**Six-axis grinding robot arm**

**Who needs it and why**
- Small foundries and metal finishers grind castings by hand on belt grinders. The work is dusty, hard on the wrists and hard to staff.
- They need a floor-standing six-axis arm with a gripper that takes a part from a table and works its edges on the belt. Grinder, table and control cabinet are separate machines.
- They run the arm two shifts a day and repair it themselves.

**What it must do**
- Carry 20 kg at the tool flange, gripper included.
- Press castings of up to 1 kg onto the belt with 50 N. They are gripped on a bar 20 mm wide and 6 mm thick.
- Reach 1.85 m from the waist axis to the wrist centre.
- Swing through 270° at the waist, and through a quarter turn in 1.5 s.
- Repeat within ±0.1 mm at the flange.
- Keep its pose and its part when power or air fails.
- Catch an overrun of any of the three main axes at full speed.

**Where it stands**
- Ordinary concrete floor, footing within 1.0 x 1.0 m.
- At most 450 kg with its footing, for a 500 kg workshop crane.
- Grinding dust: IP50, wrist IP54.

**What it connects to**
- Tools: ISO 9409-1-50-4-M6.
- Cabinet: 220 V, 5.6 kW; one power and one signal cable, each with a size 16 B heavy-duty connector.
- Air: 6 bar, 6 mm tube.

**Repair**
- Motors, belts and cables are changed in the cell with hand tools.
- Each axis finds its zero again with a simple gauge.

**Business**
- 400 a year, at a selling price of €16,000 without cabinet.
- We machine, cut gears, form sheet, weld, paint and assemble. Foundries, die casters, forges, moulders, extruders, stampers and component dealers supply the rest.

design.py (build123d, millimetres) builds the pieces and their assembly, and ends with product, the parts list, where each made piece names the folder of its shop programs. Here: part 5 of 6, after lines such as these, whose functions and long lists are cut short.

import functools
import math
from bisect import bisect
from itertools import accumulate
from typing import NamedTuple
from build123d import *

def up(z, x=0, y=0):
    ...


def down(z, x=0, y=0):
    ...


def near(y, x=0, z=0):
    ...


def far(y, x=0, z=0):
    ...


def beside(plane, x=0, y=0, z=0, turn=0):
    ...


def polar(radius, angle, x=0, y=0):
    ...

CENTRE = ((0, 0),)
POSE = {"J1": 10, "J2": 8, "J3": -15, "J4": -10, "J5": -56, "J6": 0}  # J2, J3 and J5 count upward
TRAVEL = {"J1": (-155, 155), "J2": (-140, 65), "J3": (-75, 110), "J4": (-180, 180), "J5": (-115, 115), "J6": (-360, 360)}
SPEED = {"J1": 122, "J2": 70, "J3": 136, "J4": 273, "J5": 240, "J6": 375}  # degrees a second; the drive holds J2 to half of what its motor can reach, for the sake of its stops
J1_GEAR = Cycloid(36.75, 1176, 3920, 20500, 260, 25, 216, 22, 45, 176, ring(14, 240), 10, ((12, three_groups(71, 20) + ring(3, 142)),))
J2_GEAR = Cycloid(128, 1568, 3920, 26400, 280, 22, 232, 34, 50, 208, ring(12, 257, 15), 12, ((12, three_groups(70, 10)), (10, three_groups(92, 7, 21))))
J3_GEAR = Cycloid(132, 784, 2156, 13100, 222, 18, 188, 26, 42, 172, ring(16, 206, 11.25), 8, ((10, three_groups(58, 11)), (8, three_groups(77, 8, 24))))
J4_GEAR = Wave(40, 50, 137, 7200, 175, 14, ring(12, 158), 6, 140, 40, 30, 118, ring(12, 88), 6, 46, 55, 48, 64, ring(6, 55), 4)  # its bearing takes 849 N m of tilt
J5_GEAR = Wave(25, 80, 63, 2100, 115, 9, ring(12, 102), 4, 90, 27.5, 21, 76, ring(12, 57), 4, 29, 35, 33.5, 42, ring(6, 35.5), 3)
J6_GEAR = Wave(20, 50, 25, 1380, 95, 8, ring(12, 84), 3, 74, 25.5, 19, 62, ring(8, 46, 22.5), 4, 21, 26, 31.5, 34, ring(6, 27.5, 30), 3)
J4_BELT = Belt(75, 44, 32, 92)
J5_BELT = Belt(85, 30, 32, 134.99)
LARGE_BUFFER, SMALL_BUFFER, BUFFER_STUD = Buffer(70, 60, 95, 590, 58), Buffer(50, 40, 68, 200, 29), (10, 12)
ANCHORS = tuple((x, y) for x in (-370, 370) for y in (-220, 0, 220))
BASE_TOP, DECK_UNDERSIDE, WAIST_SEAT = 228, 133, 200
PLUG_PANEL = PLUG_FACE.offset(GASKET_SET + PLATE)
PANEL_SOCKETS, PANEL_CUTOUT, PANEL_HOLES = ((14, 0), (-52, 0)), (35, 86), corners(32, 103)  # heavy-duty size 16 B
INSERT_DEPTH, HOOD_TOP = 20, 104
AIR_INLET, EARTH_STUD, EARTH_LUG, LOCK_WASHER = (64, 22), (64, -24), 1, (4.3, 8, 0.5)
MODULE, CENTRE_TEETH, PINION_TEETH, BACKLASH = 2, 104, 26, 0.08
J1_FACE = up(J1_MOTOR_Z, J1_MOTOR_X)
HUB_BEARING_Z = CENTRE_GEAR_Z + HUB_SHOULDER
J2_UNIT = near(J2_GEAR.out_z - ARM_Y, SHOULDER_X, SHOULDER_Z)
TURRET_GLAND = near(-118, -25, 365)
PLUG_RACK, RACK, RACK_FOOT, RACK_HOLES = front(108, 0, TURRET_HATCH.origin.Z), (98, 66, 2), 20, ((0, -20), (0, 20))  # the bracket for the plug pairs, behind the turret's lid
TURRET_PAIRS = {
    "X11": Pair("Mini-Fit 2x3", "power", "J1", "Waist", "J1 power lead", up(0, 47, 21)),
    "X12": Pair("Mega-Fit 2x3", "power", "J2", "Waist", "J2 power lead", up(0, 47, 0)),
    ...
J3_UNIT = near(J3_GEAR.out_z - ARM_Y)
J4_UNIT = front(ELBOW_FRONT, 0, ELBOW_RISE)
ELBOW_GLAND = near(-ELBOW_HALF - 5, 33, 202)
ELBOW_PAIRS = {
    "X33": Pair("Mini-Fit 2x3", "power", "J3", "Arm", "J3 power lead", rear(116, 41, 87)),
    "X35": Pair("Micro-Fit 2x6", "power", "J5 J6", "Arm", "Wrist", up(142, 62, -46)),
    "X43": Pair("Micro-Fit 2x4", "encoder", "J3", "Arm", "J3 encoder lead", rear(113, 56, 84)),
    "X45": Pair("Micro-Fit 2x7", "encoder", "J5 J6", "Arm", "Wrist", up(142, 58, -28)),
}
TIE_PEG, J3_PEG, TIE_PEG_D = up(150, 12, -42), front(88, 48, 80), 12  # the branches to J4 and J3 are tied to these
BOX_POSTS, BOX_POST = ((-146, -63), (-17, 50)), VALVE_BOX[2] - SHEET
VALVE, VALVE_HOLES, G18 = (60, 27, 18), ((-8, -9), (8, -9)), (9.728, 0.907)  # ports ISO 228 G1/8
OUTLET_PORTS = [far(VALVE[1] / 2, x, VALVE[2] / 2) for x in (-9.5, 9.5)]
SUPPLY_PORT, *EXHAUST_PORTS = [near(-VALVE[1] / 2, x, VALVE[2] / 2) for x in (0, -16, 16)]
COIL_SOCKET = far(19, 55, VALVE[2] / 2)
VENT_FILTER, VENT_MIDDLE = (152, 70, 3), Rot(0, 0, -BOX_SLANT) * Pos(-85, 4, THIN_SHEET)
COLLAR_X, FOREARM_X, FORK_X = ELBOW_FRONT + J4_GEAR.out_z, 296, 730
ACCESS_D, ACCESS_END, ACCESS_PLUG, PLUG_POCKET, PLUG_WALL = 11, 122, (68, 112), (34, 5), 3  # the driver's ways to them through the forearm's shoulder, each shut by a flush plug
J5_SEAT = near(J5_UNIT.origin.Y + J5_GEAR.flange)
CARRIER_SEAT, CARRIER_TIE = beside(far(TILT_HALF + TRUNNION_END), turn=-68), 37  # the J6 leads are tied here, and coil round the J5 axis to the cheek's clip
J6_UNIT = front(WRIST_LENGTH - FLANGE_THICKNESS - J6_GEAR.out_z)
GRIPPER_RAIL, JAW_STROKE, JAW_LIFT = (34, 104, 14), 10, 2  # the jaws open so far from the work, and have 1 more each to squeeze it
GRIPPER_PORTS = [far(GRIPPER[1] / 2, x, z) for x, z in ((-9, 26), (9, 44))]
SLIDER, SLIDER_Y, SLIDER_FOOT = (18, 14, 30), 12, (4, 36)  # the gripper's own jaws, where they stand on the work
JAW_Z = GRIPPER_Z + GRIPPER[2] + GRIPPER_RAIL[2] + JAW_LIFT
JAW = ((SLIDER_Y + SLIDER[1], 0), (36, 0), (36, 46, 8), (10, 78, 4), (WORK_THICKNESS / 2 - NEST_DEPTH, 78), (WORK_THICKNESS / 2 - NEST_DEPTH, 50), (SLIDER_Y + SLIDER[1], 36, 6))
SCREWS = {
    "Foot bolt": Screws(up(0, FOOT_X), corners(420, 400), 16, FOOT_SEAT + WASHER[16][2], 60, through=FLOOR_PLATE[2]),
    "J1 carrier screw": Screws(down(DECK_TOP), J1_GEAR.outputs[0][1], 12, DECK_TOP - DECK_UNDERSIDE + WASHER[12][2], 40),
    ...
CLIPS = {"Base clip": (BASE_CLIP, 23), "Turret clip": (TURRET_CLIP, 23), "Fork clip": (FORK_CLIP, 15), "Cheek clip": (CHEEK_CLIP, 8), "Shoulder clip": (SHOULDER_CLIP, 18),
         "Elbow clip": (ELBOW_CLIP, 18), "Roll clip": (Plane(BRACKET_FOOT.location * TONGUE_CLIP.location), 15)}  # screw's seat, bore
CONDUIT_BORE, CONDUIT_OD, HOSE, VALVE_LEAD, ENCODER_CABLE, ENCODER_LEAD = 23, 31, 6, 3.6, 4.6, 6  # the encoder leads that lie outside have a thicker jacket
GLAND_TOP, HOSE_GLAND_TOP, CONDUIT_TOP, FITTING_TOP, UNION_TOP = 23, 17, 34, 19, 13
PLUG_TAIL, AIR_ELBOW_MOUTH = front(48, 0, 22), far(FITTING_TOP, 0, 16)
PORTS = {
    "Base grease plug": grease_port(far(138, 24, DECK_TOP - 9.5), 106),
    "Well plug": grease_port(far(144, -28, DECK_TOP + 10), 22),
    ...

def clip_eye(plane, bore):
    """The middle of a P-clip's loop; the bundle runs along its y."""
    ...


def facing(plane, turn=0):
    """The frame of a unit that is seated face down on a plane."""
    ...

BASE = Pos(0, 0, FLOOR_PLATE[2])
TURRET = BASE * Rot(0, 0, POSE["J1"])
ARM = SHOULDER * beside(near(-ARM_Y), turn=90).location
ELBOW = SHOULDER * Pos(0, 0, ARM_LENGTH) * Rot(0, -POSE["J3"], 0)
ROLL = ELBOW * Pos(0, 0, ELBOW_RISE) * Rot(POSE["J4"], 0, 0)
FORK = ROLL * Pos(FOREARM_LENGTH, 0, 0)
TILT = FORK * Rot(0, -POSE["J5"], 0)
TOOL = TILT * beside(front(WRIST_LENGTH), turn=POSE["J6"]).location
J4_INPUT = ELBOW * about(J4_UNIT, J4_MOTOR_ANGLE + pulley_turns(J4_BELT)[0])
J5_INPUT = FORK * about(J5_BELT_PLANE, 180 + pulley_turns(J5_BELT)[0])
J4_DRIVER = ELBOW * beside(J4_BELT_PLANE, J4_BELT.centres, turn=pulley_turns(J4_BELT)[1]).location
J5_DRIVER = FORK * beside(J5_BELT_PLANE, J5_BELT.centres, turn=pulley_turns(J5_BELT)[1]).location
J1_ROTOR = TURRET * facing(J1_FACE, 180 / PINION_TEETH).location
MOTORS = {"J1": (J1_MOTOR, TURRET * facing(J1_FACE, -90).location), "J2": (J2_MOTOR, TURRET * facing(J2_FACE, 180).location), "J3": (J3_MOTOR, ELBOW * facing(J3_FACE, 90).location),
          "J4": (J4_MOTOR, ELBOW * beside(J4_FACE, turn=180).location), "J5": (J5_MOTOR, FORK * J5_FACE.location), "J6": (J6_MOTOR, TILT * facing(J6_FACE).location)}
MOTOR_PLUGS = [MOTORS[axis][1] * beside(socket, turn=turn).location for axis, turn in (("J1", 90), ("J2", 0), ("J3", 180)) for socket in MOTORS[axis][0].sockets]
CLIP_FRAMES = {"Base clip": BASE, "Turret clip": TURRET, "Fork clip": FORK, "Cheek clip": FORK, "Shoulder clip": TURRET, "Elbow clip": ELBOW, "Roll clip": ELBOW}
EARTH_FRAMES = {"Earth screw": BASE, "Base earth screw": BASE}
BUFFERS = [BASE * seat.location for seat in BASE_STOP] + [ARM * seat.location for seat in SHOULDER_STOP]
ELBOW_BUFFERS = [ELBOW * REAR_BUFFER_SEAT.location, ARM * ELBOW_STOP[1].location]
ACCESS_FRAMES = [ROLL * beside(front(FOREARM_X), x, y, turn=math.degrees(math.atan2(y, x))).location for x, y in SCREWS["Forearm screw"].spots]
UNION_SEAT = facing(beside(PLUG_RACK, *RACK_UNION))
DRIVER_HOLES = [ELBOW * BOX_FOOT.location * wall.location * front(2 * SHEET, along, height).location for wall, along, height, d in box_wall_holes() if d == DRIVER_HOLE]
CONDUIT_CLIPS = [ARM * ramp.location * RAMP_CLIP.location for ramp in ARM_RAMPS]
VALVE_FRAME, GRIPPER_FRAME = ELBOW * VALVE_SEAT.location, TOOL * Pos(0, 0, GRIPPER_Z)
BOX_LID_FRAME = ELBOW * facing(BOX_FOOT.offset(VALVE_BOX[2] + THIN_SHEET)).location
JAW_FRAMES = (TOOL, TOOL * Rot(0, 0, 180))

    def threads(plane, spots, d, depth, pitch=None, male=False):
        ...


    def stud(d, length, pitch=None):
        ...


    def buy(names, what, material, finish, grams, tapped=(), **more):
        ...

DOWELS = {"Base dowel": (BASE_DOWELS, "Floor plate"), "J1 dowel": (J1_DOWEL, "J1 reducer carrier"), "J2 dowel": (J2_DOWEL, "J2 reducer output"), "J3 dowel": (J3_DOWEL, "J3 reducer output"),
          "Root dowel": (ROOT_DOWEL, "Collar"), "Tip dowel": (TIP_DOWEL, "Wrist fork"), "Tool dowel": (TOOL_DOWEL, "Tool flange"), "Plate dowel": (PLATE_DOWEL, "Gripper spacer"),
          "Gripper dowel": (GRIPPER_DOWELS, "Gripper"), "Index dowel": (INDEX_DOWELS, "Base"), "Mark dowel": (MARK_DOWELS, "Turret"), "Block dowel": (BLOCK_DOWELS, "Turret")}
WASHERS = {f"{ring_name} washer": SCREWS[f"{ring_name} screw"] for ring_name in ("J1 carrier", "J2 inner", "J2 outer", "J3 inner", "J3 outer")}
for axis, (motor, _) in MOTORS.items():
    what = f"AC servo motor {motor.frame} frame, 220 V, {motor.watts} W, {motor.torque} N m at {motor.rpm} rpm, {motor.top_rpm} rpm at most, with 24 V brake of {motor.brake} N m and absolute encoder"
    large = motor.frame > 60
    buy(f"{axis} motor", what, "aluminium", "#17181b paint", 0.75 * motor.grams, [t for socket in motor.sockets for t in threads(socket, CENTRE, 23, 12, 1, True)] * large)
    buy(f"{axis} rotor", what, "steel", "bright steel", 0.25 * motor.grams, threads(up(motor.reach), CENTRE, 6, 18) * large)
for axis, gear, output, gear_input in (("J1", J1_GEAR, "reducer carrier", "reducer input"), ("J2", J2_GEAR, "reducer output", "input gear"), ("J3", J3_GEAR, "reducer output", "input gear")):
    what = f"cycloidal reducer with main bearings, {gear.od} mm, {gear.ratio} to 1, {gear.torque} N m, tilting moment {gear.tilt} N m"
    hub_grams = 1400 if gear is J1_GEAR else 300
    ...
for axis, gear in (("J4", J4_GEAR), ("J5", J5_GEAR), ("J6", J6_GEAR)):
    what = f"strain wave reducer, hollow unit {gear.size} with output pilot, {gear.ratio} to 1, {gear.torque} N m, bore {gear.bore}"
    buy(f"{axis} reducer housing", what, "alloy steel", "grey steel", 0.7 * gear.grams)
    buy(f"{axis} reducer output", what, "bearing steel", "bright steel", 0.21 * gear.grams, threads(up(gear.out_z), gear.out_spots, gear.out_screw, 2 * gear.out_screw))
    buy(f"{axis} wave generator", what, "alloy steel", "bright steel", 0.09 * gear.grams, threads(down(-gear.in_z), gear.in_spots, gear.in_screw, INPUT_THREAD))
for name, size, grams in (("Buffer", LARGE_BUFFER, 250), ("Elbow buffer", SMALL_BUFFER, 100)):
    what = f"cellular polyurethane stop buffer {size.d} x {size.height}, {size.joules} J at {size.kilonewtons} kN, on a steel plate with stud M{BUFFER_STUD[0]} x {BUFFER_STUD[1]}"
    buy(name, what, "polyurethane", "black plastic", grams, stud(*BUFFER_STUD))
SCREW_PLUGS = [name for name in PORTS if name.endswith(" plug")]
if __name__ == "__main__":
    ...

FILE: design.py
    buy("Box post", "hexagon standoff M4 x 80, female at both ends", "aluminium", "aluminium", 11, threads(down(0), CENTRE, 4, 10) + threads(up(BOX_POST), CENTRE, 4, 10))
    buy("Valve", "pneumatic solenoid valve 5/2, G1/8, 24 V DC 2.5 W, with plug lead", "aluminium", "aluminium", 120,
        [t for port in (*OUTLET_PORTS, SUPPLY_PORT, *EXHAUST_PORTS) for t in threads(port, CENTRE, G18[0], 8, G18[1])])
    buy("Valve fitting", "push-in pneumatic fitting G1/8, 6 mm tube, straight, 10 bar", "brass", "nickel", 12, stud(G18[0], 6, G18[1]))
    buy("Supply elbow", "push-in pneumatic elbow G1/8, 6 mm tube, swivelling, 10 bar", "brass", "black plastic", 14, stud(G18[0], 6, G18[1]))
    buy("Silencer", "sintered exhaust silencer G1/8", "bronze", "brass", 6, stud(G18[0], 6, G18[1]))
    buy("Gripper fitting", "push-in pneumatic fitting M5, 6 mm tube, straight, 10 bar", "brass", "nickel", 11, stud(5, 4))
    buy("Workpiece", "cast shelf bracket, to be ground", "stainless steel", "stainless steel", 130, prop=True)
    what = "pneumatic parallel gripper, 40 mm cylinder, double acting with closing spring, 22 mm stroke"
    buy("Gripper", what, "aluminium", "#3a3d42 paint", 900, threads(down(0), SCREWS["Gripper screw"].spots, 6, 13) + [t for port in GRIPPER_PORTS for t in threads(port, CENTRE, 5, 6)])
    buy("Gripper slider", what, "stainless steel", "bright steel", 85, threads(far(JAW[0][0], 0, JAW_LIFT), SCREWS["Jaw screw"].spots, 6, SLIDER[1]))

    # ------------------------------------------------------------ bodies and joints
    COUNTS = {name: len(screws.spots) for name, screws in (SCREWS | PORTS | WASHERS).items()} | {"Anchor bolt": len(ANCHORS)}
    COUNTS |= {name: len(dowels.spots) for name, (dowels, _) in DOWELS.items()}
    COUNTS |= {f"{name} ring": COUNTS[name] for name in SCREW_PLUGS} | {"Access plug": len(ACCESS_FRAMES)}
    COUNTS |= dict.fromkeys(("Foot washer", "Board standoff", "Jaw screw", "Box plug"), 4)
    COUNTS |= dict.fromkeys(("Elbow buffer", "Panel socket", "Plug hood", "Output O-ring", "Clip bracket", "Conduit clip", "Conduit clip screw", "Conduit clip nut", "Box post", "Valve fitting", "Silencer",
                             "Cover gasket", "Side cover", "Gripper fitting", "Gripper slider", "Gland nut", "Power gland nut", "J4 plate nut"), 2)

    def copies(names):
        """All copies of the pieces named; a name with a number, or a group's, stands for itself."""
        return [copy for name in names.split(", ") for copy in ([name] if name[0] == "@" or name[-2] == "-" else [f"{name}-{k + 1}" for k in range(COUNTS.get(name, 1))])]

    def point(frame, x=0, y=0, z=0):
        return [round(v, 4) for v in (frame * Pos(x, y, z)).position]

    def way(frame, x=0, y=0, z=0):
        return [round(v, 7) for v in (frame * Pos(x, y, z)).position - frame.position]

    bodies = {name: copies(names) for name, names in {
        "base": "Floor plate, Base, J1 reducer carrier",
        "turret": "Turret, J1 reducer case, J1 O-ring, J1 case screw, Hub bearing outer ring, Hub wave spring, Hub seal, Pinion seal, J1 motor, J1 motor screw, J2 reducer case, J2 O-ring, "
                  "J2 case screw, J2 input seal, J2 motor, J2 motor screw, Turret gasket, Turret lid, Turret lid screw, Power gland, Signal gland, Gland nut, Shoulder conduit gland, "
                  "Zero plate-1, Zero block, J1 mark screw, J2 mark screw, J1 grease plug, J2 grease plug, Motor plug-1, Motor plug-2, Motor plug-3, Motor plug-4, Turret clip, Clip screw-2, "
                  "Waist seal, Seal carrier-1, Mark dowel, Block dowel, J1 grease plug ring, J2 grease plug ring, Power gland nut, Plug bracket, Plug bracket screw, Air union, Union nut, "
                  "Shoulder gland screw, Shoulder clip, Clip screw-5",
        "centre gear": "Centre gear, J1 reducer input, Centre gear screw, Hub bearing inner ring, Sleeve seal",
        "J1 rotor": "J1 rotor, Pinion, Pinion washer, Pinion screw",
        "J2 rotor": "J2 rotor, J2 input gear, J2 input screw, J2 input ring",
        "upper arm": "Upper arm, J2 reducer output, J3 reducer output, J2 inner screw, J2 outer screw, J3 inner screw, J3 outer screw, Output O-ring, Arm grease plug, Clip bracket, "
                     "Clip bracket screw, Conduit clip, Conduit clip screw, Conduit clip nut, Buffer-3, Buffer-4, Elbow buffer-2, J2 dowel, J3 dowel, "
                     "J2 inner washer, J2 outer washer, J3 inner washer, J3 outer washer, Arm grease plug ring",
        "elbow": "Elbow housing, J3 reducer case, J3 O-ring, J3 case screw, J3 input seal, J3 motor, J3 motor screw, Motor plug-5, Motor plug-6, J4 reducer housing, J4 case screw, "
                 "Elbow buffer-1, Jack screw, Belt gasket, Belt lid, Belt lid screw, Box gland, Lead gland, Box plug, Seal carrier-2, J3 grease plug ring, J4 plate stud, J4 plate nut, "
                 "Elbow power gland, Elbow gland screw, Elbow clip, Clip screw-6, Roll clip, Clip screw-7, "
                 "J4 motor, J4 motor plate, J4 motor screw, J4 plate screw, J4 belt, Cable bracket, Bracket screw, Elbow conduit gland, Elbow gland, J3 grease plug, Eye bolt, Elbow blanking screw, "
                 "Elbow gasket, Vent filter, Elbow lid, Elbow lid screw, Valve box, Valve box screw, Box post, Box post screw, Valve box lid, Box lid screw, Valve, Valve screw, Valve fitting, Silencer, Supply elbow",
        "J3 rotor": "J3 rotor, J3 input gear, J3 input screw, J3 input ring",
        "J4 rotor": "J4 rotor, Motor pulley-1, Pulley set screw-1",
        "J4 input": "J4 wave generator, J4 pulley, J4 pulley screw",
        "forearm": "Forearm, Collar, J4 reducer output, Collar screw, Collar blanking screw, Roll tube, Roll tube screw, Root dowel, Forearm screw, Wrist fork, Tip dowel, Fork screw, "
                   "J5 reducer housing, J5 case screw, J5 motor, Motor plate, J5 motor screw, J5 plate screw, J5 belt, Bearing cap, Bearing cap screw, Trunnion bearing outer ring, "
                   "Access plug, Forearm liner, Trunnion wave spring, Hose gland, Cover gasket, Side cover, Near cover screw, Far cover screw, Fork clip, Cheek clip, Clip screw-3, Clip screw-4",
        "J5 rotor": "J5 rotor, Motor pulley-2, Pulley set screw-2",
        "J5 input": "J5 wave generator, J5 pulley, J5 pulley screw",
        "wrist": "Tilt housing, J5 reducer output, J5 output screw, Trunnion, Trunnion screw, Trunnion bearing inner ring, Tilt gasket, Tilt lid, Tilt lid screw, J6 motor, J6 motor screw, "
                 "J6 reducer housing, J6 case screw, Lead carrier, Carrier screw",
        "J6 rotor": "J6 rotor, J6 hub, J6 hub screw, J6 wave generator",
        "tool": "Tool flange, J6 reducer output, Tool flange screw, Tool dowel, Plate dowel, Gripper dowel, "
                "Gripper spacer, Spacer screw, Gripper plate, Gripper plate screw, Gripper, Gripper screw, Gripper fitting, Workpiece",
        "jaw 1": "Gripper slider-1, Jaw-1, Jaw screw-1, Jaw screw-2",
        "jaw 2": "Gripper slider-2, Jaw-2, Jaw screw-3, Jaw screw-4",
    }.items()}

    def hinge(name, on, moves, frame):
        limits = {"range": [end - POSE[name] for end in TRAVEL[name]]} if name in TRAVEL else {}
        return {"name": name, "type": "hinge", "on": on, "moves": moves, "at": point(frame), "axis": way(frame, z=1), **limits}

    joints = [
        hinge("J1", "base", "turret", TURRET * Pos(0, 0, WAIST_SEAT)),
        hinge("J2", "turret", "upper arm", TURRET * J2_UNIT.location),
        hinge("J3", "upper arm", "elbow", ELBOW * J3_UNIT.location),
        hinge("J4", "elbow", "forearm", ELBOW * J4_UNIT.location),
        hinge("J5", "forearm", "wrist", FORK * near(0).location),
        hinge("J6", "wrist", "tool", TILT * J6_UNIT.location),
        hinge("centre gear", "turret", "centre gear", TURRET * Pos(0, 0, HUB_BEARING_Z)),
        hinge("J1 rotor", "turret", "J1 rotor", TURRET * J1_FACE.location),
        *[hinge(f"{axis} rotor", link, f"{axis} rotor", MOTORS[axis][1]) for axis, link in (("J2", "turret"), ("J3", "elbow"), ("J4", "elbow"), ("J5", "forearm"), ("J6", "wrist"))],
        hinge("J4 input", "elbow", "J4 input", ELBOW * J4_UNIT.location),
        hinge("J5 input", "forearm", "J5 input", FORK * J5_SEAT.location),
        *[{"name": f"jaw {k}", "type": "slide", "on": "tool", "moves": f"jaw {k}", "at": point(frame, 0, 20, JAW_Z - 9), "axis": way(frame, y=1), "range": [0, JAW_STROKE]}
          for k, frame in enumerate(JAW_FRAMES, 1)],
    ]
    couples = [
        {"follows": "centre gear", "drive": "J1", "ratio": J1_GEAR.ratio, "between": copies("J1 reducer input, J1 reducer carrier"), "unit": True},
        {"follows": "J1 rotor", "drive": "centre gear", "ratio": -CENTRE_TEETH / PINION_TEETH, "between": copies("Pinion, Centre gear")},
        {"follows": "J2 rotor", "drive": "J2", "ratio": J2_GEAR.ratio, "between": copies("J2 input gear, J2 reducer output"), "unit": True},
        {"follows": "J3 rotor", "drive": "J3", "ratio": -J3_GEAR.ratio, "between": copies("J3 input gear, J3 reducer output"), "unit": True},
        {"follows": "J4 input", "drive": "J4", "ratio": -J4_GEAR.ratio, "between": copies("J4 wave generator, J4 reducer output"), "unit": True},
        {"follows": "J4 rotor", "drive": "J4 input", "between": copies("Motor pulley-1, J4 pulley"), "belt": "J4 belt-1"},
        {"follows": "J5 input", "drive": "J5", "ratio": -J5_GEAR.ratio, "between": copies("J5 wave generator, J5 reducer output"), "unit": True},
        {"follows": "J5 rotor", "drive": "J5 input", "between": copies("Motor pulley-2, J5 pulley"), "belt": "J5 belt-1"},
        {"follows": "J6 rotor", "drive": "J6", "ratio": -J6_GEAR.ratio, "between": copies("J6 wave generator, J6 reducer output"), "unit": True},
    ]

    def drive(axis, gear, stage, efficiency, overload):
        """What motor and gearing give at the joint, within what the reducer bears."""
        torque = MOTORS[axis][0].torque * stage * gear.ratio * efficiency
        return {"joint": axis, "by": copies(f"{axis} motor, {axis} rotor"), "rated": int(min(torque, gear.torque)), "peak": int(min(3 * torque, overload * gear.torque)), "speed": SPEED[axis], "brake": True}

    # Stretched out with its payload, the arm asks 1370 N m of J2, 570 of J3 and 43 of J4 and J5, and tilts the J4 bearing with 410 N m.
    # That bearing, not the drives' peak, sets ACCELERATION: at its limits J2 or J3 adds 310 N m, which makes 720 of the 849 allowed, and 830 while J1 swings at full speed.
    # The J1 reducer is chosen for its main bearing, which the whole arm tilts, and has torque to spare.
    # The rated torques hold without end up to the motors' rated speeds; the top speeds of J1 and J3 are for moves of a second or two.
    # The wrist takes 52 N m of load: 20 kg whose centre lies within 100 mm of the flange, or 13 kg in the jaws.
    drives = [drive("J1", J1_GEAR, CENTRE_TEETH / PINION_TEETH, 0.85, 2.5), drive("J2", J2_GEAR, 1, 0.85, 2.5), drive("J3", J3_GEAR, 1, 0.85, 2.5),
              drive("J4", J4_GEAR, J4_BELT.driven / J4_BELT.driver, 0.7, 2.8), drive("J5", J5_GEAR, J5_BELT.driven / J5_BELT.driver, 0.7, 2.17), drive("J6", J6_GEAR, 1, 0.7, 2.24),
              *[{"joint": f"jaw {k}", "by": ["Gripper-1", f"Gripper slider-{k}"], "rated": 400, "peak": 520, "speed": 80} for k in (1, 2)]]  # closing, at 5 and 7 bar; without air the spring leaves 100 N; one piston moves both jaws alike

    # ------------------------------------------------------------ order of assembly
    # Black screws are of class 12.9 and are set with medium thread locker, but for the earth screws; the pinion's washer is set in sealant.
    # The screws of the J2 motor, of the J4 motor's plate and of the cable bracket take a 350 mm driver, and those of the fork one of 450 mm.
    # The forearm's screws go in from the front, on a straight 250 mm driver through the holes in its shoulder; they and the fork's take 10 N m.
    # The J4 drive hangs on its studs, slid inward; its belt is laid on and tensioned by hand at the belt hatch.
    # The hub seal and the waist's V-ring are packed with grease as they go in, and the seal carriers are pressed in with sealant.
    WAYS = {"front": (1, 0, 0), "rear": (-1, 0, 0), "far": (0, 1, 0), "near": (0, -1, 0), "above": (0, 0, 1), "below": (0, 0, -1)}

    def put(names, frame, side="above", travel=40):
        return {"put": copies(names), "from": way(frame, *WAYS[side]), "travel": travel}

    def drive_in(frame, *names):
        sets = [(SCREWS | PORTS)[name] for name in names]
        return [put(name, frame * screws.plane.location, travel=screws.length + 6) for name, screws in zip(names, sets)]

    def group(name, first, *steps):
        return {"group": name, "steps": [{"put": copies(first)}, *steps]}

    def lead_in(names, frame, *moves):
        return {"put": copies(names), "path": [way(frame, *move) for move in moves]}

    def stretch_on(name):
        return {"put": copies(name), "in_place": "wound"}  # it hangs on the reducer's pulley, and is lifted over the motor's while that is slid inward

    def clip_on(name, *moves):
        frame = CLIP_FRAMES[name] * CLIPS[name][0].location
        return [lead_in(name, frame, *moves or ((0, 0, 10), (8, 0, 0), (0, 0, 130))), put(f"Clip screw-{list(CLIPS).index(name) + 1}", frame, travel=130)]

    def plug_in(frame, *names):
        return [step for name in names for step in (put(f"{name} ring", frame * PORTS[name].plane.location), *drive_in(frame, name))]

    def input_on(axis, link):
        return group(f"{axis} drive", f"{axis} motor, {axis} rotor", put(f"{axis} input gear", link, "near", 60), put(f"{axis} input ring", link, "near"), *drive_in(link, f"{axis} input screw"))

    def seal_in(axis, number, link):
        return [group(f"{axis} carrier", f"Seal carrier-{number}", put(f"{axis} input seal", link, "near")), put(f"@{axis} carrier", link, "near", 140)]

    def buffers_on(name, frames, *numbers):
        return [put(f"{name}-{k}", frames[k - 1], travel=BUFFER_STUD[1] + 3) for k in numbers]

    def washers_on(frame, *names):
        return [step for name in names for step in (put(f"{name} washer", frame * WASHERS[f"{name} washer"].plane.location), *drive_in(frame, f"{name} screw"))]

    def earth_on(name):
        frame = EARTH_FRAMES[name]
        return [put(f"Earth lock washer-{list(EARTH_FRAMES).index(name) + 1}", frame * SCREWS[name].plane.location), *drive_in(frame, name)]

    def belt_drive(axis, number, plate, link, driver):
        return group(f"{axis} drive", f"{axis} motor, {axis} rotor", put(plate, driver, travel=60), *drive_in(link, f"{axis} motor screw"),
                     put(f"Motor pulley-{number}", driver), put(f"Pulley set screw-{number}", driver, "front", 60))

    order = [
        group("centre gear", "Centre gear", put("Sleeve seal", TURRET, "below")),
        group("waist reducer", "J1 reducer case, J1 reducer carrier, J1 reducer input", put("J1 dowel", BASE, "below"), put("J1 O-ring", TURRET, travel=70), put("@centre gear", TURRET),
              *drive_in(TURRET, "Centre gear screw"), put("Hub bearing outer ring, Hub bearing inner ring", TURRET)),
        group("base", "Base", *buffers_on("Buffer", BUFFERS, 1, 2), put("Index dowel", BASE, "near"), put("Zero plate-2", BASE, "near"), *drive_in(BASE, "J1 index screw"),
              *plug_in(BASE, "Base grease plug", "Well plug"), put("Carrier O-ring", BASE, travel=90)),
        group("sleeve", "Cable sleeve", put("Sleeve O-ring", BASE, travel=180)),
        group("waist", "Turret", put("Hub seal", TURRET, "below", 120), put("Hub wave spring", TURRET, "below", 120), put("@waist reducer", TURRET, "below", 120), *drive_in(TURRET, "J1 case screw"),
              put("Waist seal", TURRET, "below", 90), put("@base", BASE, "below", 90), *washers_on(BASE, "J1 carrier"), put("@sleeve", BASE, "below", 320), *drive_in(BASE, "Sleeve screw")),
        {"put": copies("Floor plate")}, put("Anchor bolt, Base dowel", BASE), put("@waist", BASE), put("Foot washer", BASE), *drive_in(BASE, "Foot bolt"),
        put("Pinion seal", TURRET),
        group("J1 drive", "J1 motor, J1 rotor", put("Pinion", J1_ROTOR, travel=60), put("Pinion washer", J1_ROTOR, travel=70), put("Pinion screw", J1_ROTOR, travel=80)),
        put("@J1 drive", TURRET, travel=130), *drive_in(TURRET, "J1 motor screw"),
        *seal_in("J2", 1, TURRET), group("shoulder reducer", "J2 reducer case, J2 reducer output", put("J2 dowel", TURRET, "near"), put("J2 O-ring", TURRET, "far", 110)),
        put("@shoulder reducer", TURRET, "near", 200), *drive_in(TURRET, "J2 case screw"),
        input_on("J2", TURRET), put("@J2 drive", TURRET, "far", 200), *drive_in(TURRET, "J2 motor screw"),
        put("Mark dowel, Block dowel", TURRET, "near"), put("Zero plate-1, Zero block", TURRET, "near"), *drive_in(TURRET, "J1 mark screw", "J2 mark screw"),
        *plug_in(TURRET, "J1 grease plug", "J2 grease plug"),
        group("upper arm", "Upper arm", *buffers_on("Buffer", BUFFERS, 3, 4), *buffers_on("Elbow buffer", ELBOW_BUFFERS, 2), put("Output O-ring", ARM, "below")),
        put("@upper arm", ARM, travel=90), *washers_on(ARM, "J2 inner", "J2 outer"),

        group("elbow reducer", "J3 reducer case, J3 reducer output", put("J3 dowel", ELBOW, "near"), put("J3 O-ring", ELBOW, "far", 110)),
        input_on("J3", ELBOW),
        group("roll reducer", "J4 reducer housing, J4 reducer output, J4 wave generator", put("J4 pulley", ELBOW, "rear"), *drive_in(J4_INPUT, "J4 pulley screw")),
        belt_drive("J4", 1, "J4 motor plate", ELBOW, J4_DRIVER),

        group("elbow", "Elbow housing", *seal_in("J3", 2, ELBOW), put("@elbow reducer", ELBOW, "near", 140), *drive_in(ELBOW, "J3 case screw"), *plug_in(ELBOW, "J3 grease plug"),
              put("@J3 drive", ELBOW, "far", 170), *drive_in(ELBOW, "J3 motor screw"),
              put("@roll reducer", ELBOW, "front", 70), *drive_in(ELBOW, "J4 case screw"),
              lead_in("Cable bracket", ELBOW, (-8, 0, 0), (0, 0, 13), (0, 220, 0)), put("Bracket screw", ELBOW, "rear", 240), put("J4 plate stud", ELBOW, "rear", 240),
              lead_in("@J4 drive", ELBOW, (-34, 0, 0), (0, 0, 2), (-300, 0, 0)), put("J4 plate nut", ELBOW, "rear", 240), stretch_on("J4 belt"), *drive_in(ELBOW, "Jack screw"),
              put("J4 plate screw", ELBOW, "rear", 240), *drive_in(ELBOW, "Eye bolt", "Elbow blanking screw"), *buffers_on("Elbow buffer", ELBOW_BUFFERS, 1),
              put("Collar", ROLL, "front"), *drive_in(ROLL, "Collar screw", "Collar blanking screw"), put("Roll tube", ROLL, "front", 180), *drive_in(ROLL, "Roll tube screw"), put("Root dowel", ROLL, "front")),
        put("@elbow", ELBOW, "far", 60), *washers_on(ARM, "J3 inner", "J3 outer"), *plug_in(ARM, "Arm grease plug"),

        group("bend reducer", "J5 reducer housing, J5 reducer output, J5 wave generator", put("J5 pulley", FORK, "near"), *drive_in(J5_INPUT, "J5 pulley screw")),
        group("twist reducer", "J6 reducer housing, J6 reducer output, J6 wave generator", put("J6 hub", TILT, "rear"), *drive_in(TILT, "J6 hub screw")),
        belt_drive("J5", 2, "Motor plate", FORK, J5_DRIVER),
        group("wrist", "Wrist fork", put("Tilt housing", TILT, "front", 190), put("@bend reducer", FORK, "near", 50), *drive_in(FORK, "J5 case screw"), *drive_in(TILT, "J5 output screw"),
              put("@twist reducer", TILT, "front", 80), *drive_in(TILT, "J6 case screw"), put("J6 motor, J6 rotor", TILT, "rear", 230), *drive_in(TILT, "J6 motor screw"),
              *[lead_in(name, TILT, (-8, 0, 0), (0, 0, 220)) for name in ("Tilt gasket", "Tilt lid")], *drive_in(TILT, "Tilt lid screw"),
              put("Trunnion", FORK, "far", 50), *drive_in(TILT, "Trunnion screw"),
              put("Trunnion bearing outer ring, Trunnion bearing inner ring", FORK, "far"), put("Trunnion wave spring", FORK, "far"), put("Bearing cap", FORK, "far"), *drive_in(FORK, "Bearing cap screw"),
              put("@J5 drive", FORK, "near", 160), stretch_on("J5 belt"), *drive_in(FORK, "J5 plate screw", "Hose gland"),
              put("Tip dowel", FORK, "rear"), put("Forearm", FORK, "rear"), *drive_in(FORK, "Fork screw"), put("Forearm liner", FORK, "rear", 480)),
        put("@wrist", ROLL, "front"), *[lead_in(f"Forearm screw-{k}", frame, (0, 0, ACCESS_END + 20), (80, 0, 0)) for k, frame in enumerate(ACCESS_FRAMES, 1)], put("Access plug", ROLL, "front", 70),

        put("Tool flange", TOOL), *drive_in(TOOL, "Tool flange screw"), put("Tool dowel", TOOL), put("Gripper spacer", TOOL), put("Spacer screw", TOOL, travel=80), put("Plate dowel", TOOL),
        group("gripper", "Gripper, Gripper slider", put("Gripper dowel", TOOL, "below"), put("Gripper plate", TOOL, "below"), *drive_in(TOOL, "Gripper screw"), put("Gripper fitting", TOOL, "far")),
        put("@gripper", TOOL), *drive_in(TOOL, "Gripper plate screw"),
        *[step for k, frame in enumerate(JAW_FRAMES, 1) for step in (put(f"Jaw-{k}", frame, "far"), put(f"Jaw screw-{2 * k - 1}, Jaw screw-{2 * k}", frame, "far"))],

        group("panel", "Connector plate", put("Panel socket-1, Plug hood-1", BASE, "rear"), put("Panel socket-2, Plug hood-2", BASE, "rear"), put("Air inlet", BASE, "rear"),
              *drive_in(BASE, "Socket screw"), *earth_on("Earth screw")),
        # The harnesses come finished and tested from the bench, and are drawn in here by their small plugs, one behind the other: the waist's up through the sleeve,
        # the arm's through the upper arm and the two ports, the wrist's through the liner. The split glands close round them.
        *clip_on("Base clip"), *earth_on("Base earth screw"), *clip_on("Turret clip", (0, 0, 200)), *clip_on("Shoulder clip", (0, 0, 200)),
        group("plug bracket", "Plug bracket", put("Air union", TURRET, "rear"), put("Union nut", TURRET, "front")),
        lead_in("@plug bracket", TURRET, (-24, 0, 0), (0, 150, 0)), *drive_in(TURRET, "Plug bracket screw"),
        put("Shoulder conduit gland", TURRET, "near"), *drive_in(TURRET, "Shoulder gland screw"), put("Elbow conduit gland", ELBOW, "near"), *drive_in(ELBOW, "Elbow gland screw"),
        *clip_on("Elbow clip", (0, 0, 10), (0, 30, 0), (0, 0, 130)), *clip_on("Roll clip", (0, 0, 30), (20, 0, 0), (0, 0, 130)), *drive_in(ELBOW, "Elbow power gland", "Elbow gland"),
        put("Belt gasket", ELBOW, "far"), put("Belt lid", ELBOW, "far"), *drive_in(ELBOW, "Belt lid screw"),
        *[group(f"holder {k}", f"Clip bracket-{k}", put(f"Conduit clip-{k}", frame), put(f"Conduit clip screw-{k}", frame), put(f"Conduit clip nut-{k}", frame, "below"))
          for k, frame in enumerate(CONDUIT_CLIPS, 1)],
        put("@holder 1", ARM, travel=100), put("@holder 2", ARM, travel=100), *drive_in(ARM, "Clip bracket screw"),
        *clip_on("Fork clip"), *clip_on("Cheek clip"), put("Lead carrier", FORK, "far"), *drive_in(TILT, "Carrier screw"),
        put("Connector gasket", BASE, "rear"), put("@panel", BASE, "rear"), *drive_in(BASE, "Connector plate screw"),
        group("batteries", "Battery lid", put("Board standoff", BASE, "near"), put("Battery board", BASE, "far"), *drive_in(BASE, "Board screw")),
        put("Battery gasket", BASE, "near"), put("@batteries", BASE, "near"), *drive_in(BASE, "Battery lid screw"),
        group("hatch", "Turret lid", *drive_in(TURRET, "Power gland", "Signal gland"), put("Power gland nut, Gland nut", TURRET, "near")),
        put("Turret gasket", TURRET, "far"), put("@hatch", TURRET, "far"), *drive_in(TURRET, "Turret lid screw"),
        *[put(f"Motor plug-{k}", frame, travel=20) for k, frame in enumerate(MOTOR_PLUGS, 1)],
        group("valve", "Valve", put("Valve fitting", VALVE_FRAME, "far"), put("Silencer, Supply elbow", VALVE_FRAME, "near")),
        group("valve box", "Elbow lid", *drive_in(ELBOW, "Box gland", "Lead gland"), put("Valve box", ELBOW, "rear"), *drive_in(ELBOW, "Valve box screw"), put("Box plug", DRIVER_HOLES[0]), put("@valve", ELBOW, "near", 90),
              *drive_in(ELBOW, "Valve screw"), put("Box post", ELBOW, "near", 90), *drive_in(ELBOW, "Box post screw")),
        put("Elbow gasket", ELBOW, "rear"), put("@valve box", ELBOW, "rear"), *drive_in(ELBOW, "Elbow lid screw"),
        group("box lid", "Valve box lid", put("Vent filter", BOX_LID_FRAME, travel=90)),
        lead_in("@box lid", BOX_LID_FRAME * VENT_MIDDLE, (0, 0, -5), (-48, 0, 0), (0, 0, -130)), *drive_in(ELBOW, "Box lid screw"),
        put("Cover gasket-1", FORK, "near"), put("Side cover-1", FORK, "near"), put("Cover gasket-2", FORK, "far"), put("Side cover-2", FORK, "far"),
        *drive_in(FORK, "Near cover screw", "Far cover screw"),
        put("Workpiece", TOOL) | {"aside": {copy: way(frame, y=JAW_STROKE) for k, frame in enumerate(JAW_FRAMES, 1) for copy in bodies[f"jaw {k}"]}},
    ]
    joins = [[f"{a}-1", f"{b}-1", "press"] for a, b in (
        ("Hub seal", "Turret"), ("Pinion seal", "Turret"), ("Waist seal", "Turret"), ("Sleeve seal", "Centre gear"),
        ("Hub bearing inner ring", "Centre gear"), ("Trunnion bearing inner ring", "Trunnion"), ("Forearm liner", "Wrist fork"))]
    joins += [[pin, f"{host}-1", "press"] for name, (_, host) in DOWELS.items() for pin in copies(name)] + [[post, "Battery lid-1", "press"] for post in copies("Board standoff")]
    for k, (axis, host) in enumerate((("J2", "Turret-1"), ("J3", "Elbow housing-1")), 1):
        joins += [[f"Seal carrier-{k}", host, "press"], [f"{axis} input seal-1", f"Seal carrier-{k}", "press"]]
    joins += [[copy, "Forearm-1", "press"] for copy in copies("Access plug")]
    joins += [["Vent filter-1", "Valve box lid-1", "glue"]] + [[copy, "Elbow housing-1", "glue"] for copy in copies("J4 plate stud")]  # the studs are set with strong thread locker

    # ------------------------------------------------------------ wiring
    # Every rail comes from the controller's cabinet, whose stop circuit opens the drives' contactor and drops the brakes.
    #   X1, power socket: six servo channels, 3 x 220 V, 5.7, 15, 6, 3.8, 2.8 and 1.6 A (threefold for seconds), each with its earth, to the power socket of its motor:
    #       J2 on the 40 A module (pins 1 to 4), the others on the 16 A module (5 to 24). Each motor's phases are a twisted, jacketed three.
    #       On the 10 A module (25 to 41), six brake outputs, 24 V, 0.9 A at J1 to J3 and 0.3 A at J4 to J6, to the same sockets, and one 24 V 0.1 A output to the gripper's valve.
    #       The frame's two leading contacts (42, 43) earth the connector plate and the base. The other links are earthed through their motors' and reducers' bare faces.
    #       The M23 power plugs have the standard insert 5 + PE: 1 U, 2 V, in third place the leading earth that is bonded to the shell, 4 and 5 brake, 6 W.
    #   X2, signal socket: six encoder inputs, 5 V 0.1 A and an RS-485 pair, each in a screened cable of three twisted pairs to the encoder socket of its motor.
    #       Each screen has a pin of its own in every plug, from the encoder's case to the cabinet's earth.
    #   Battery board: 3.6 V, 0.1 mA to each encoder while the cabinet is off, on the third pair inside that screen. The pairs leave their cables just behind X2,
    #       on the side away from the power wires, and each has its own resistor in feed and return, so that the board makes no loop of the encoders' grounds.
    #   Air, 6 bar: inlet, union in the turret, valve behind the elbow, and two hoses to the gripper. Without current the valve's spring keeps the jaws shut, and without air the gripper's own.
    # All power wires are insulated for 600 V, and one conduit runs unbroken from the turret's gland through the upper arm to the elbow's.
    # Each harness is changed alone, with its plugs on: they part on the bracket behind the turret's lid, and behind the elbow's two lids.
    # Through the waist the members hang loose side by side, greased, with no braid: none is over 6.2 across, and the hose and all cables are made for torsion.
    def spot(frame, plane):
        return point(frame * plane.location)

    def end(on, by, frame, plane, **more):
        frame = frame * plane.location
        return {**({"on": on} if on else {}), "by": by, "at": point(frame), "out": way(frame, z=1), "row": way(frame, x=1), **more}

    def gland_hold(copy, frame, plane, height):
        return {"by": copy, "at": spot(frame, plane.offset(height - 6)), "along": way(frame * plane.location, z=1)}

    def clip_hold(copy, frame, bore, screw):
        return {"by": copy, "at": spot(frame, clip_eye(Plane.XY, bore)), "along": way(frame, y=1), "after": screw}

    def led(frame, *points):
        return [point(frame, *p) for p in points]

    def covered(cover, *via):
        return {"via": list(via), "cover": cover}

    PAIRS = TURRET_PAIRS | ELBOW_PAIRS
    ends = {f"X{k}": end("Connector plate-1", "heavy-duty 43", BASE, facing(beside(PLUG_PANEL, *socket, -INSERT_DEPTH)), drawn=f"Panel socket-{k}", amps=16, keyed="coding pins")
            for k, socket in enumerate(PANEL_SOCKETS, 1)}
    for name, pair in PAIRS.items():
        frame, on, loose = (TURRET * PLUG_RACK.location, "Plug bracket-1", {}) if name in TURRET_PAIRS else (ELBOW, None, {"body": "elbow"})
        for half, plane, mate in (("socket", pair.plane, f"{pair.feeds}.{name} plug"), ("plug", facing(pair.plane), f"{pair.fed_by}.{name} socket")):
            ends[f"{name} {half}"] = end(on, pair.housing, frame, plane, mates=mate, keyed="label of its axes", **loose)
    for k, (axis, (motor, frame)) in enumerate(MOTORS.items()):
        for side, (kind, socket) in enumerate(zip(("power", "encoder"), motor.sockets)):
            if motor.frame > 60:
                copy = f"Motor plug-{2 * k + side + 1}"
                ends[f"{axis} {kind}"] = end(f"{axis} motor-1", ("M23 6", "M23 9")[side], MOTOR_PLUGS[2 * k + side], PLUG_TAIL, drawn=copy, after=copy, keyed="label of its axis")
            else:
                ends[f"{axis} {kind}"] = end(f"{axis} motor-1", ("Micro-Fit 2x3", "Nano-Fit 2x4")[side], frame, socket)
    ends |= {
        "cells": {"board": "Battery board-1", "ref": "J1"},
        **{name.removesuffix(" screw").lower(): {"on": f"{name}-1", "by": "ring M4", "at": spot(frame, SCREWS[name].plane), "out": way(frame, *out), "row": way(frame, *SCREWS[name].plane.z_dir)}
           for (name, frame), out in zip(EARTH_FRAMES.items(), ((0, -0.6, -0.8), (0, -1, 0)))},
        "screens": {"by": "strip", "at": point(BASE, -222, PANEL_SOCKETS[1][0], 104), "along": way(BASE, 1, 0, -0.3)},
        "coil": end("Valve-1", "ferrule", VALVE_FRAME, COIL_SOCKET, pitch=3.5),
        "union in": end("Air union-1", "fitting", TURRET, facing(UNION_SEAT.offset(-FITTING_TOP))),
        "union out": end("Air union-1", "fitting", TURRET, UNION_SEAT.offset(UNION_TOP)),
        "air": end("Air inlet-1", "fitting", BASE, facing(beside(PLUG_PANEL, *AIR_INLET, -FITTING_TOP))),
        "valve P": end("Supply elbow-1", "fitting", VALVE_FRAME * SUPPLY_PORT.location, AIR_ELBOW_MOUTH),
        **{f"valve {port}": end(f"Valve fitting-{k + 1}", "fitting", VALVE_FRAME, OUTLET_PORTS[k].offset(FITTING_TOP)) for k, port in enumerate("AB")},
        **{f"gripper {port}": end(f"Gripper fitting-{k + 1}", "fitting", GRIPPER_FRAME, GRIPPER_PORTS[k].offset(FITTING_TOP)) for k, port in enumerate("AB")},
    }
    holds = {
        **{name.lower(): clip_hold(f"{name}-1", CLIP_FRAMES[name] * plane.location, bore, f"Clip screw-{k}") for k, (name, (plane, bore)) in enumerate(CLIPS.items(), 1)},
        **{f"arm clip {k}": clip_hold(f"Conduit clip-{k}", frame, CONDUIT_OD, "Clip bracket screw-1") for k, frame in enumerate(CONDUIT_CLIPS, 1)},
        **{f"{name.lower()} {k}": gland_hold(f"{name}-{k}", frame, beside(PORTS[name].plane, *place), height)
           for name, frame, height in (("Power gland", TURRET, GLAND_TOP), ("Signal gland", TURRET, GLAND_TOP), ("Elbow power gland", ELBOW, GLAND_TOP), ("Elbow gland", ELBOW, GLAND_TOP),
                                       ("Box gland", ELBOW, HOSE_GLAND_TOP), ("Lead gland", ELBOW, HOSE_GLAND_TOP), ("Hose gland", FORK, HOSE_GLAND_TOP))
           for k, place in enumerate(PORTS[name].spots, 1)},
        "shoulder conduit": gland_hold("Shoulder conduit gland-1", TURRET, TURRET_GLAND, CONDUIT_TOP),
        "elbow conduit": gland_hold("Elbow conduit gland-1", ELBOW, ELBOW_GLAND, CONDUIT_TOP),
        "J4 tie": {"tie": "Elbow housing-1", "at": spot(ELBOW, beside(TIE_PEG, 7, 7, -6)), "along": way(ELBOW, z=1)},
        **{f"{name} tie": {"tie": "Elbow housing-1", "at": point(ELBOW, J3_PEG.origin.X - 6, *tuple(PAIRS[name].plane.origin)[1:]), "along": way(ELBOW, 1)} for name in ("X33", "X43")},
        "waist fan": {"at": point(TURRET, 170, 0, 330), "along": way(TURRET, 0.3, 1, 0.2)},
        "arm fan": {"at": point(TURRET, 56, -14, 356), "along": way(TURRET, 0.25, 1)},
        "wrist tie": {"tie": "Lead carrier-1", "at": spot(TILT, beside(CARRIER_SEAT, CARRIER_TIE, 0, 5)), "along": way(TILT * CARRIER_SEAT.location, y=1), "after": "Carrier screw-1"},
    }
    conduit = f"conduit {CONDUIT_BORE}"
    runs = {"Waist": [
        covered("ties", "X1", 205, *led(BASE, (-232, 0, 108), (-210, -30, 86), (-180, -25, 72)), "base clip"),
        ["X2", 55, "screens"], ["screens", 115, *led(BASE, (-182, -32, 80)), "base clip"],
        covered("twisted", "cells", 360, *led(BASE, (-70, -205, 92), (-42, -160, 90), (-50, -112, 92), (-120, -85, 96), (-180, -68, 96)), "screens"),
        ["air", 250, *led(BASE, (-238, 40, 75), (-230, -25, 62), (-195, -50, 64), (-172, -20, 70)), "base clip"],
        ["X1", 160, *led(BASE, (-235, 25, 135), (-250, 35, 150)), "earth"], ["X1", 180, *led(BASE, (-215, -10, 128), (-175, -35, 142)), "base earth"],
        ["base clip", 840, *led(BASE, (-150, 68, 62), (-95, 66, 36), (-45, 32, 18), (-6, 4, 50), (0, 0, 130), (0, 0, 300)), *led(TURRET, (-2, 0, 390), (38, -12, 452)), "turret clip"],
        ["turret clip", 160, *led(TURRET, (95, -34, 330), (140, -28, 318)), "waist fan"],
        *[["waist fan", length, f"{name} socket"] for name, length in zip(TURRET_PAIRS, (95, 78, 77, 80, 115, 105, 66, 60))], ["waist fan", 95, "union in"],
    ]}
    runs |= {
        "J1 power lead": [["X11 plug", 140, "power gland 1", 240, *led(TURRET, (-20, 175, 372), (-80, 160, 380), (-112, 110, 425)), "J1 power"]],
        "J2 power lead": [["X12 plug", 138, "power gland 2", 225, *led(TURRET, (40, 215, 350)), "J2 power"]],
        "J3 power lead": [["X33 plug", 107, "elbow power gland 1", 195, *led(ELBOW, (150, 165, 95), (80, 160, 105)), "J3 power"]],
        "J1 encoder lead": [["X21 plug", 84, "signal gland 1", 375, *led(TURRET, (0, 205, 376), (-100, 185, 385), (-148, 112, 455)), "J1 encoder"]],
        "J2 encoder lead": [["X22 plug", 88, "signal gland 2", 275, *led(TURRET, (70, 235, 345), (120, 295, 410)), "J2 encoder"]],
        "J3 encoder lead": [["X43 plug", 115, "elbow gland 1", 180, *led(ELBOW, (150, 180, 70)), "J3 encoder"]],
    }
    runs["Arm"] = [
        *[[f"{name} plug", length, "arm fan"] for name, length in (("X13", 59), ("X15", 90), ("X23", 60), ("X25", 63))], ["union out", 110, "arm fan"],
        ["arm fan", 58, "shoulder clip", 120, "shoulder conduit"],
        covered(conduit, "shoulder conduit", 540, *led(TURRET, (-15, -215, 355), (40, -265, 330), (110, -275, 335), (170, -265, 400), (205, -228, 480)), "arm clip 1"),
        covered(conduit, "arm clip 1", 710, *led(ARM, (120, 0, 46), (365, -8, 50), (600, -4, 46)), "arm clip 2"),
        covered(conduit, "arm clip 2", 570, *led(ELBOW, (-70, -232, -28), (-105, -275, 45), (-80, -270, 130), (0, -215, 192)), "elbow conduit"),
        ["elbow conduit", 67, "elbow clip"],
        covered("ties", "elbow clip", 190, *led(ELBOW, (42, -30, 168), (48, 0, 120), (58, 32, 96)), "X33 tie"), ["X33 tie", 22, "X33 socket"],
        ["elbow clip", 210, *led(ELBOW, (40, -32, 165), (40, 5, 112), (48, 44, 96)), "X43 tie", 22, "X43 socket"],
        ["elbow clip", 82, "J4 tie"], ["J4 tie", 100, *led(ELBOW, (30, -5, 118)), "J4 power"], ["J4 tie", 105, *led(ELBOW, (18, -5, 112)), "J4 encoder"],
        ["elbow clip", 125, "lead gland 1", 105, *led(ELBOW, (-95, -8, 190)), "coil"],
        ["elbow clip", 125, "box gland 3", 165, *led(ELBOW, (-110, -31, 228), (-170, -28, 240)), "valve P"],
        ["elbow clip", 78, "X35 socket"], ["elbow clip", 85, "X45 socket"],
    ]
    wrist_coil = [(x, 108 - 0.45 * k * k, z) for k in range(8) for x, z in [polar(CARRIER_TIE, 100 - 57 * k)]]  # a turn and a quarter, which J5 winds and unwinds like a clock spring
    runs["Wrist"] = [
        ["X35 plug", 100, "roll clip"], ["X45 plug", 95, "roll clip"],
        ["valve A", 92, "box gland 2", 240, *led(ELBOW, (0, -16, 195), (35, -12, 128)), "roll clip"],
        ["valve B", 93, "box gland 1", 230, *led(ELBOW, (-4, -16, 178), (30, -8, 122)), "roll clip"],
        covered("braid", "roll clip", 718, *led(ROLL, (175, 0, 0), (290, 0, 0), (500, 0, -6), (FORK_X, 0, 0)), "fork clip"),
        ["fork clip", 105, "J5 power"], ["fork clip", 110, "J5 encoder"],
        ["fork clip", 185, *led(FORK, (-232, 25, 5), (-205, 76, 5), (-175, 88, 0)), "cheek clip"],
        covered("braid", "cheek clip", 408, *led(FORK, (-75, 102, 24), *wrist_coil), "wrist tie"),
        ["wrist tie", 100, *led(TILT, (30, 85, 18), (22, 88, 0), (10, 68, 0)), "J6 power"],
        ["wrist tie", 145, *led(TILT, (34, 84, 20), (30, 92, -6), (4, 90, -10), (-11, 66, -2)), "J6 encoder"],
        ["fork clip", 135, *led(FORK, (-228, 5, 20)), "hose gland 1"], ["fork clip", 140, *led(FORK, (-228, 22, 22)), "hose gland 2"],
        ["hose gland 1", 955, *led(FORK, (-184, 5, 148), (-108, 0, 178), (22, -5, 177), (177, -9, 161), (259, -9, 121), (297, -9, 43), (296, -9, -72), (255, -9, -150)), "gripper A"],
        ["hose gland 2", 985, *led(FORK, (-184, 33, 148), (-108, 28, 178), (22, 20, 180), (177, 12, 166), (266, 9, 125), (306, 9, 43), (308, 9, -76), (268, 9, -162)), "gripper B"],
    ]
    GAUGES = {"J1": 16, "J2": 12, "J3": 16, "J4": 20, "J5": 20, "J6": 22}
    THREES, LEADS = {12: 6.2, 16: 4.4, 20: 3.2, 22: 3}, {12: 11, 16: 10}  # across the phases' cable and across a motor's whole lead, by gauge
    POWER, M23_POWER = ("U", "V", "W", "PE", "BRAKE", "BRAKE_0V"), ("U", "V", "PE", "BRAKE", "BRAKE_0V", "W")
    SIGNALS, BACKUP = ("5V", "0V", "SD+", "SD-", "SCREEN"), ("BAT", "BAT_0V")
    COLOURS = dict(zip(POWER + SIGNALS + BACKUP, ("red", "white", "black", "green-yellow", "brown", "blue", "brown", "white", "green", "yellow", "black", "orange", "grey")))

    def harness(name):
        stops = [stop for run in runs[name] for stop in (run["via"] if isinstance(run, dict) else run)]
        own_ends, own_holds = ({key: value for key, value in table.items() if key in stops} for table in (ends, holds))
        return {"name": name, "after": "Jaw screw-4", "ends": own_ends, "holds": own_holds, "runs": runs[name], "wires": [], "cables": []}

    def pinned_as(plug, nets, skip=0):
        return plug, {net: str(skip + k) for k, net in enumerate(nets, 1)}

    def stretches(axis, kind, nets, first, last):
        """The harnesses between the base and a motor, each with the plug and the pins at its two ends."""
        name, start = "Waist", first
        for plug, pair in PAIRS.items():
            if pair.kind == kind and axis in pair.axes:
                skip = len(nets) * pair.axes.split().index(axis)
                yield looms[name], start, pinned_as(f"{plug} socket", nets, skip)
                name, start = pair.feeds, pinned_as(f"{plug} plug", nets, skip)
        yield looms[name], start, last

    def net_of(axis, net):
        return net if net == "PE" else f"{axis}_{net}"

    def amps_of(axis, net):
        motor = MOTORS[axis][0]
        return motor.amps if net in POWER[:3] else (0.9 if motor.frame > 60 else 0.3) if "BRAKE" in net else 0.001 if net in BACKUP else 0.1 * (net in SIGNALS[:4])

    def wire(net, start, finish, gauge, colour, amps=0):
        return [net, start, finish, f"AWG{gauge} flex PTFE 600 V {colour}", amps]

    def singles(axis, nets, start, finish, gauge):
        return [wire(net_of(axis, net), f"{start[0]}.{start[1][net]}", f"{finish[0]}.{finish[1][net]}", gauge, COLOURS[net], amps_of(axis, net)) for net in nets]

    def cable(kind, d, axis, nets, start, finish):
        return {"kind": kind, "d": d, "from": start[0], "to": finish[0], "cores": [[net_of(axis, net), start[1][net], finish[1][net], COLOURS[net], amps_of(axis, net)] for net in nets]}

    looms = {name: harness(name) for name in runs}
    looms["Waist"]["wires"] += [wire("PE", f"X1.{pin}", f"{stud_name}.1", GAUGES["J2"], "green-yellow") for pin, stud_name in ((42, "earth"), (43, "base earth"))]
    for k, (axis, gauge) in enumerate(GAUGES.items()):
        channel = "X1", pinned_as("X1", POWER[:4], 4 * {"J1": 1, "J2": 0}.get(axis, k))[1] | pinned_as("X1", POWER[4:], 24 + 2 * k)[1]
        for loom, *plugs in stretches(axis, "power", POWER, channel, pinned_as(f"{axis} power", M23_POWER if gauge in LEADS else POWER)):
            if loom["name"].endswith("lead"):
                lead = cable(f"4xAWG{gauge} twisted servo cable with brake pair", LEADS[gauge], axis, POWER, *plugs)
                for core in lead["cores"][4:]:
                    core[3] += " AWG16"
                loom["cables"].append(lead)
            else:
                loom["cables"].append(cable(f"3xAWG{gauge} twisted PTFE robot cable 600 V", THREES[gauge], axis, POWER[:3], *plugs))
                loom["wires"] += singles(axis, POWER[3:4], *plugs, gauge) + singles(axis, POWER[4:], *plugs, 16 if axis == "J2" else 24)
        screens = pinned_as("screens", SIGNALS + BACKUP, 7 * k)
        looms["Waist"]["wires"] += singles(axis, SIGNALS, pinned_as("X2", SIGNALS, 5 * k + 4), screens, 26) + singles(axis, BACKUP, pinned_as("cells", BACKUP, 2 * k), screens, 26)
        for loom, *plugs in stretches(axis, "encoder", SIGNALS + BACKUP, screens, pinned_as(f"{axis} encoder", SIGNALS + BACKUP)):
            across = ENCODER_LEAD if loom["name"].endswith("lead") else ENCODER_CABLE
            loom["cables"].append(cable("6x0.14 screened robot cable, three twisted pairs with drain wire", across, axis, SIGNALS + BACKUP, *plugs))
    for name, (start, first), (finish, last) in (("Waist", ("X1", 37), ("X23 socket", 15)), ("Arm", ("X23 plug", 15), ("coil", 1))):
        cores = [[net, str(first + k), str(last + k), colour, 0.1] for k, (net, colour) in enumerate((("GRIP", "brown"), ("GRIP_0V", "blue")))]
        looms[name]["cables"].append({"kind": "2x0.14 robot cable", "d": VALVE_LEAD, "from": start, "to": finish, "cores": cores})
    HOSES = (("Waist", "air", "union in"), ("Arm", "union out", "valve P"), ("Wrist", "valve A", "gripper A"), ("Wrist", "valve B", "gripper B"))
    for name, start, finish in HOSES:
        looms[name]["cables"].append({"kind": "white PU hose 6x4", "d": HOSE, "from": start, "to": finish})
    harnesses = list(looms.values())
    for k, ((x, y), name, d) in enumerate(zip(PANEL_SOCKETS, ("Motor", "Encoder"), (17, 12)), 1):  # the leads toward the cabinet
        hood = end(f"Panel socket-{k}", "heavy-duty 43", BASE, beside(PLUG_PANEL, x, y, HOOD_TOP), drawn=f"Plug hood-{k}", amps=16, keyed="coding pins")
        harnesses.append({"name": f"{name} lead", "ends": {"hood": hood, "cabinet": {"by": "open", "at": [-640, x + 40, d / 2 + 1], "out": [1, 0, 0]}}, "runs": [["hood", 290, "cabinet"]],
                          "cables": [{"kind": f"ready-made screened {name.lower()} cable", "d": d, "from": "hood", "to": "cabinet"}]})
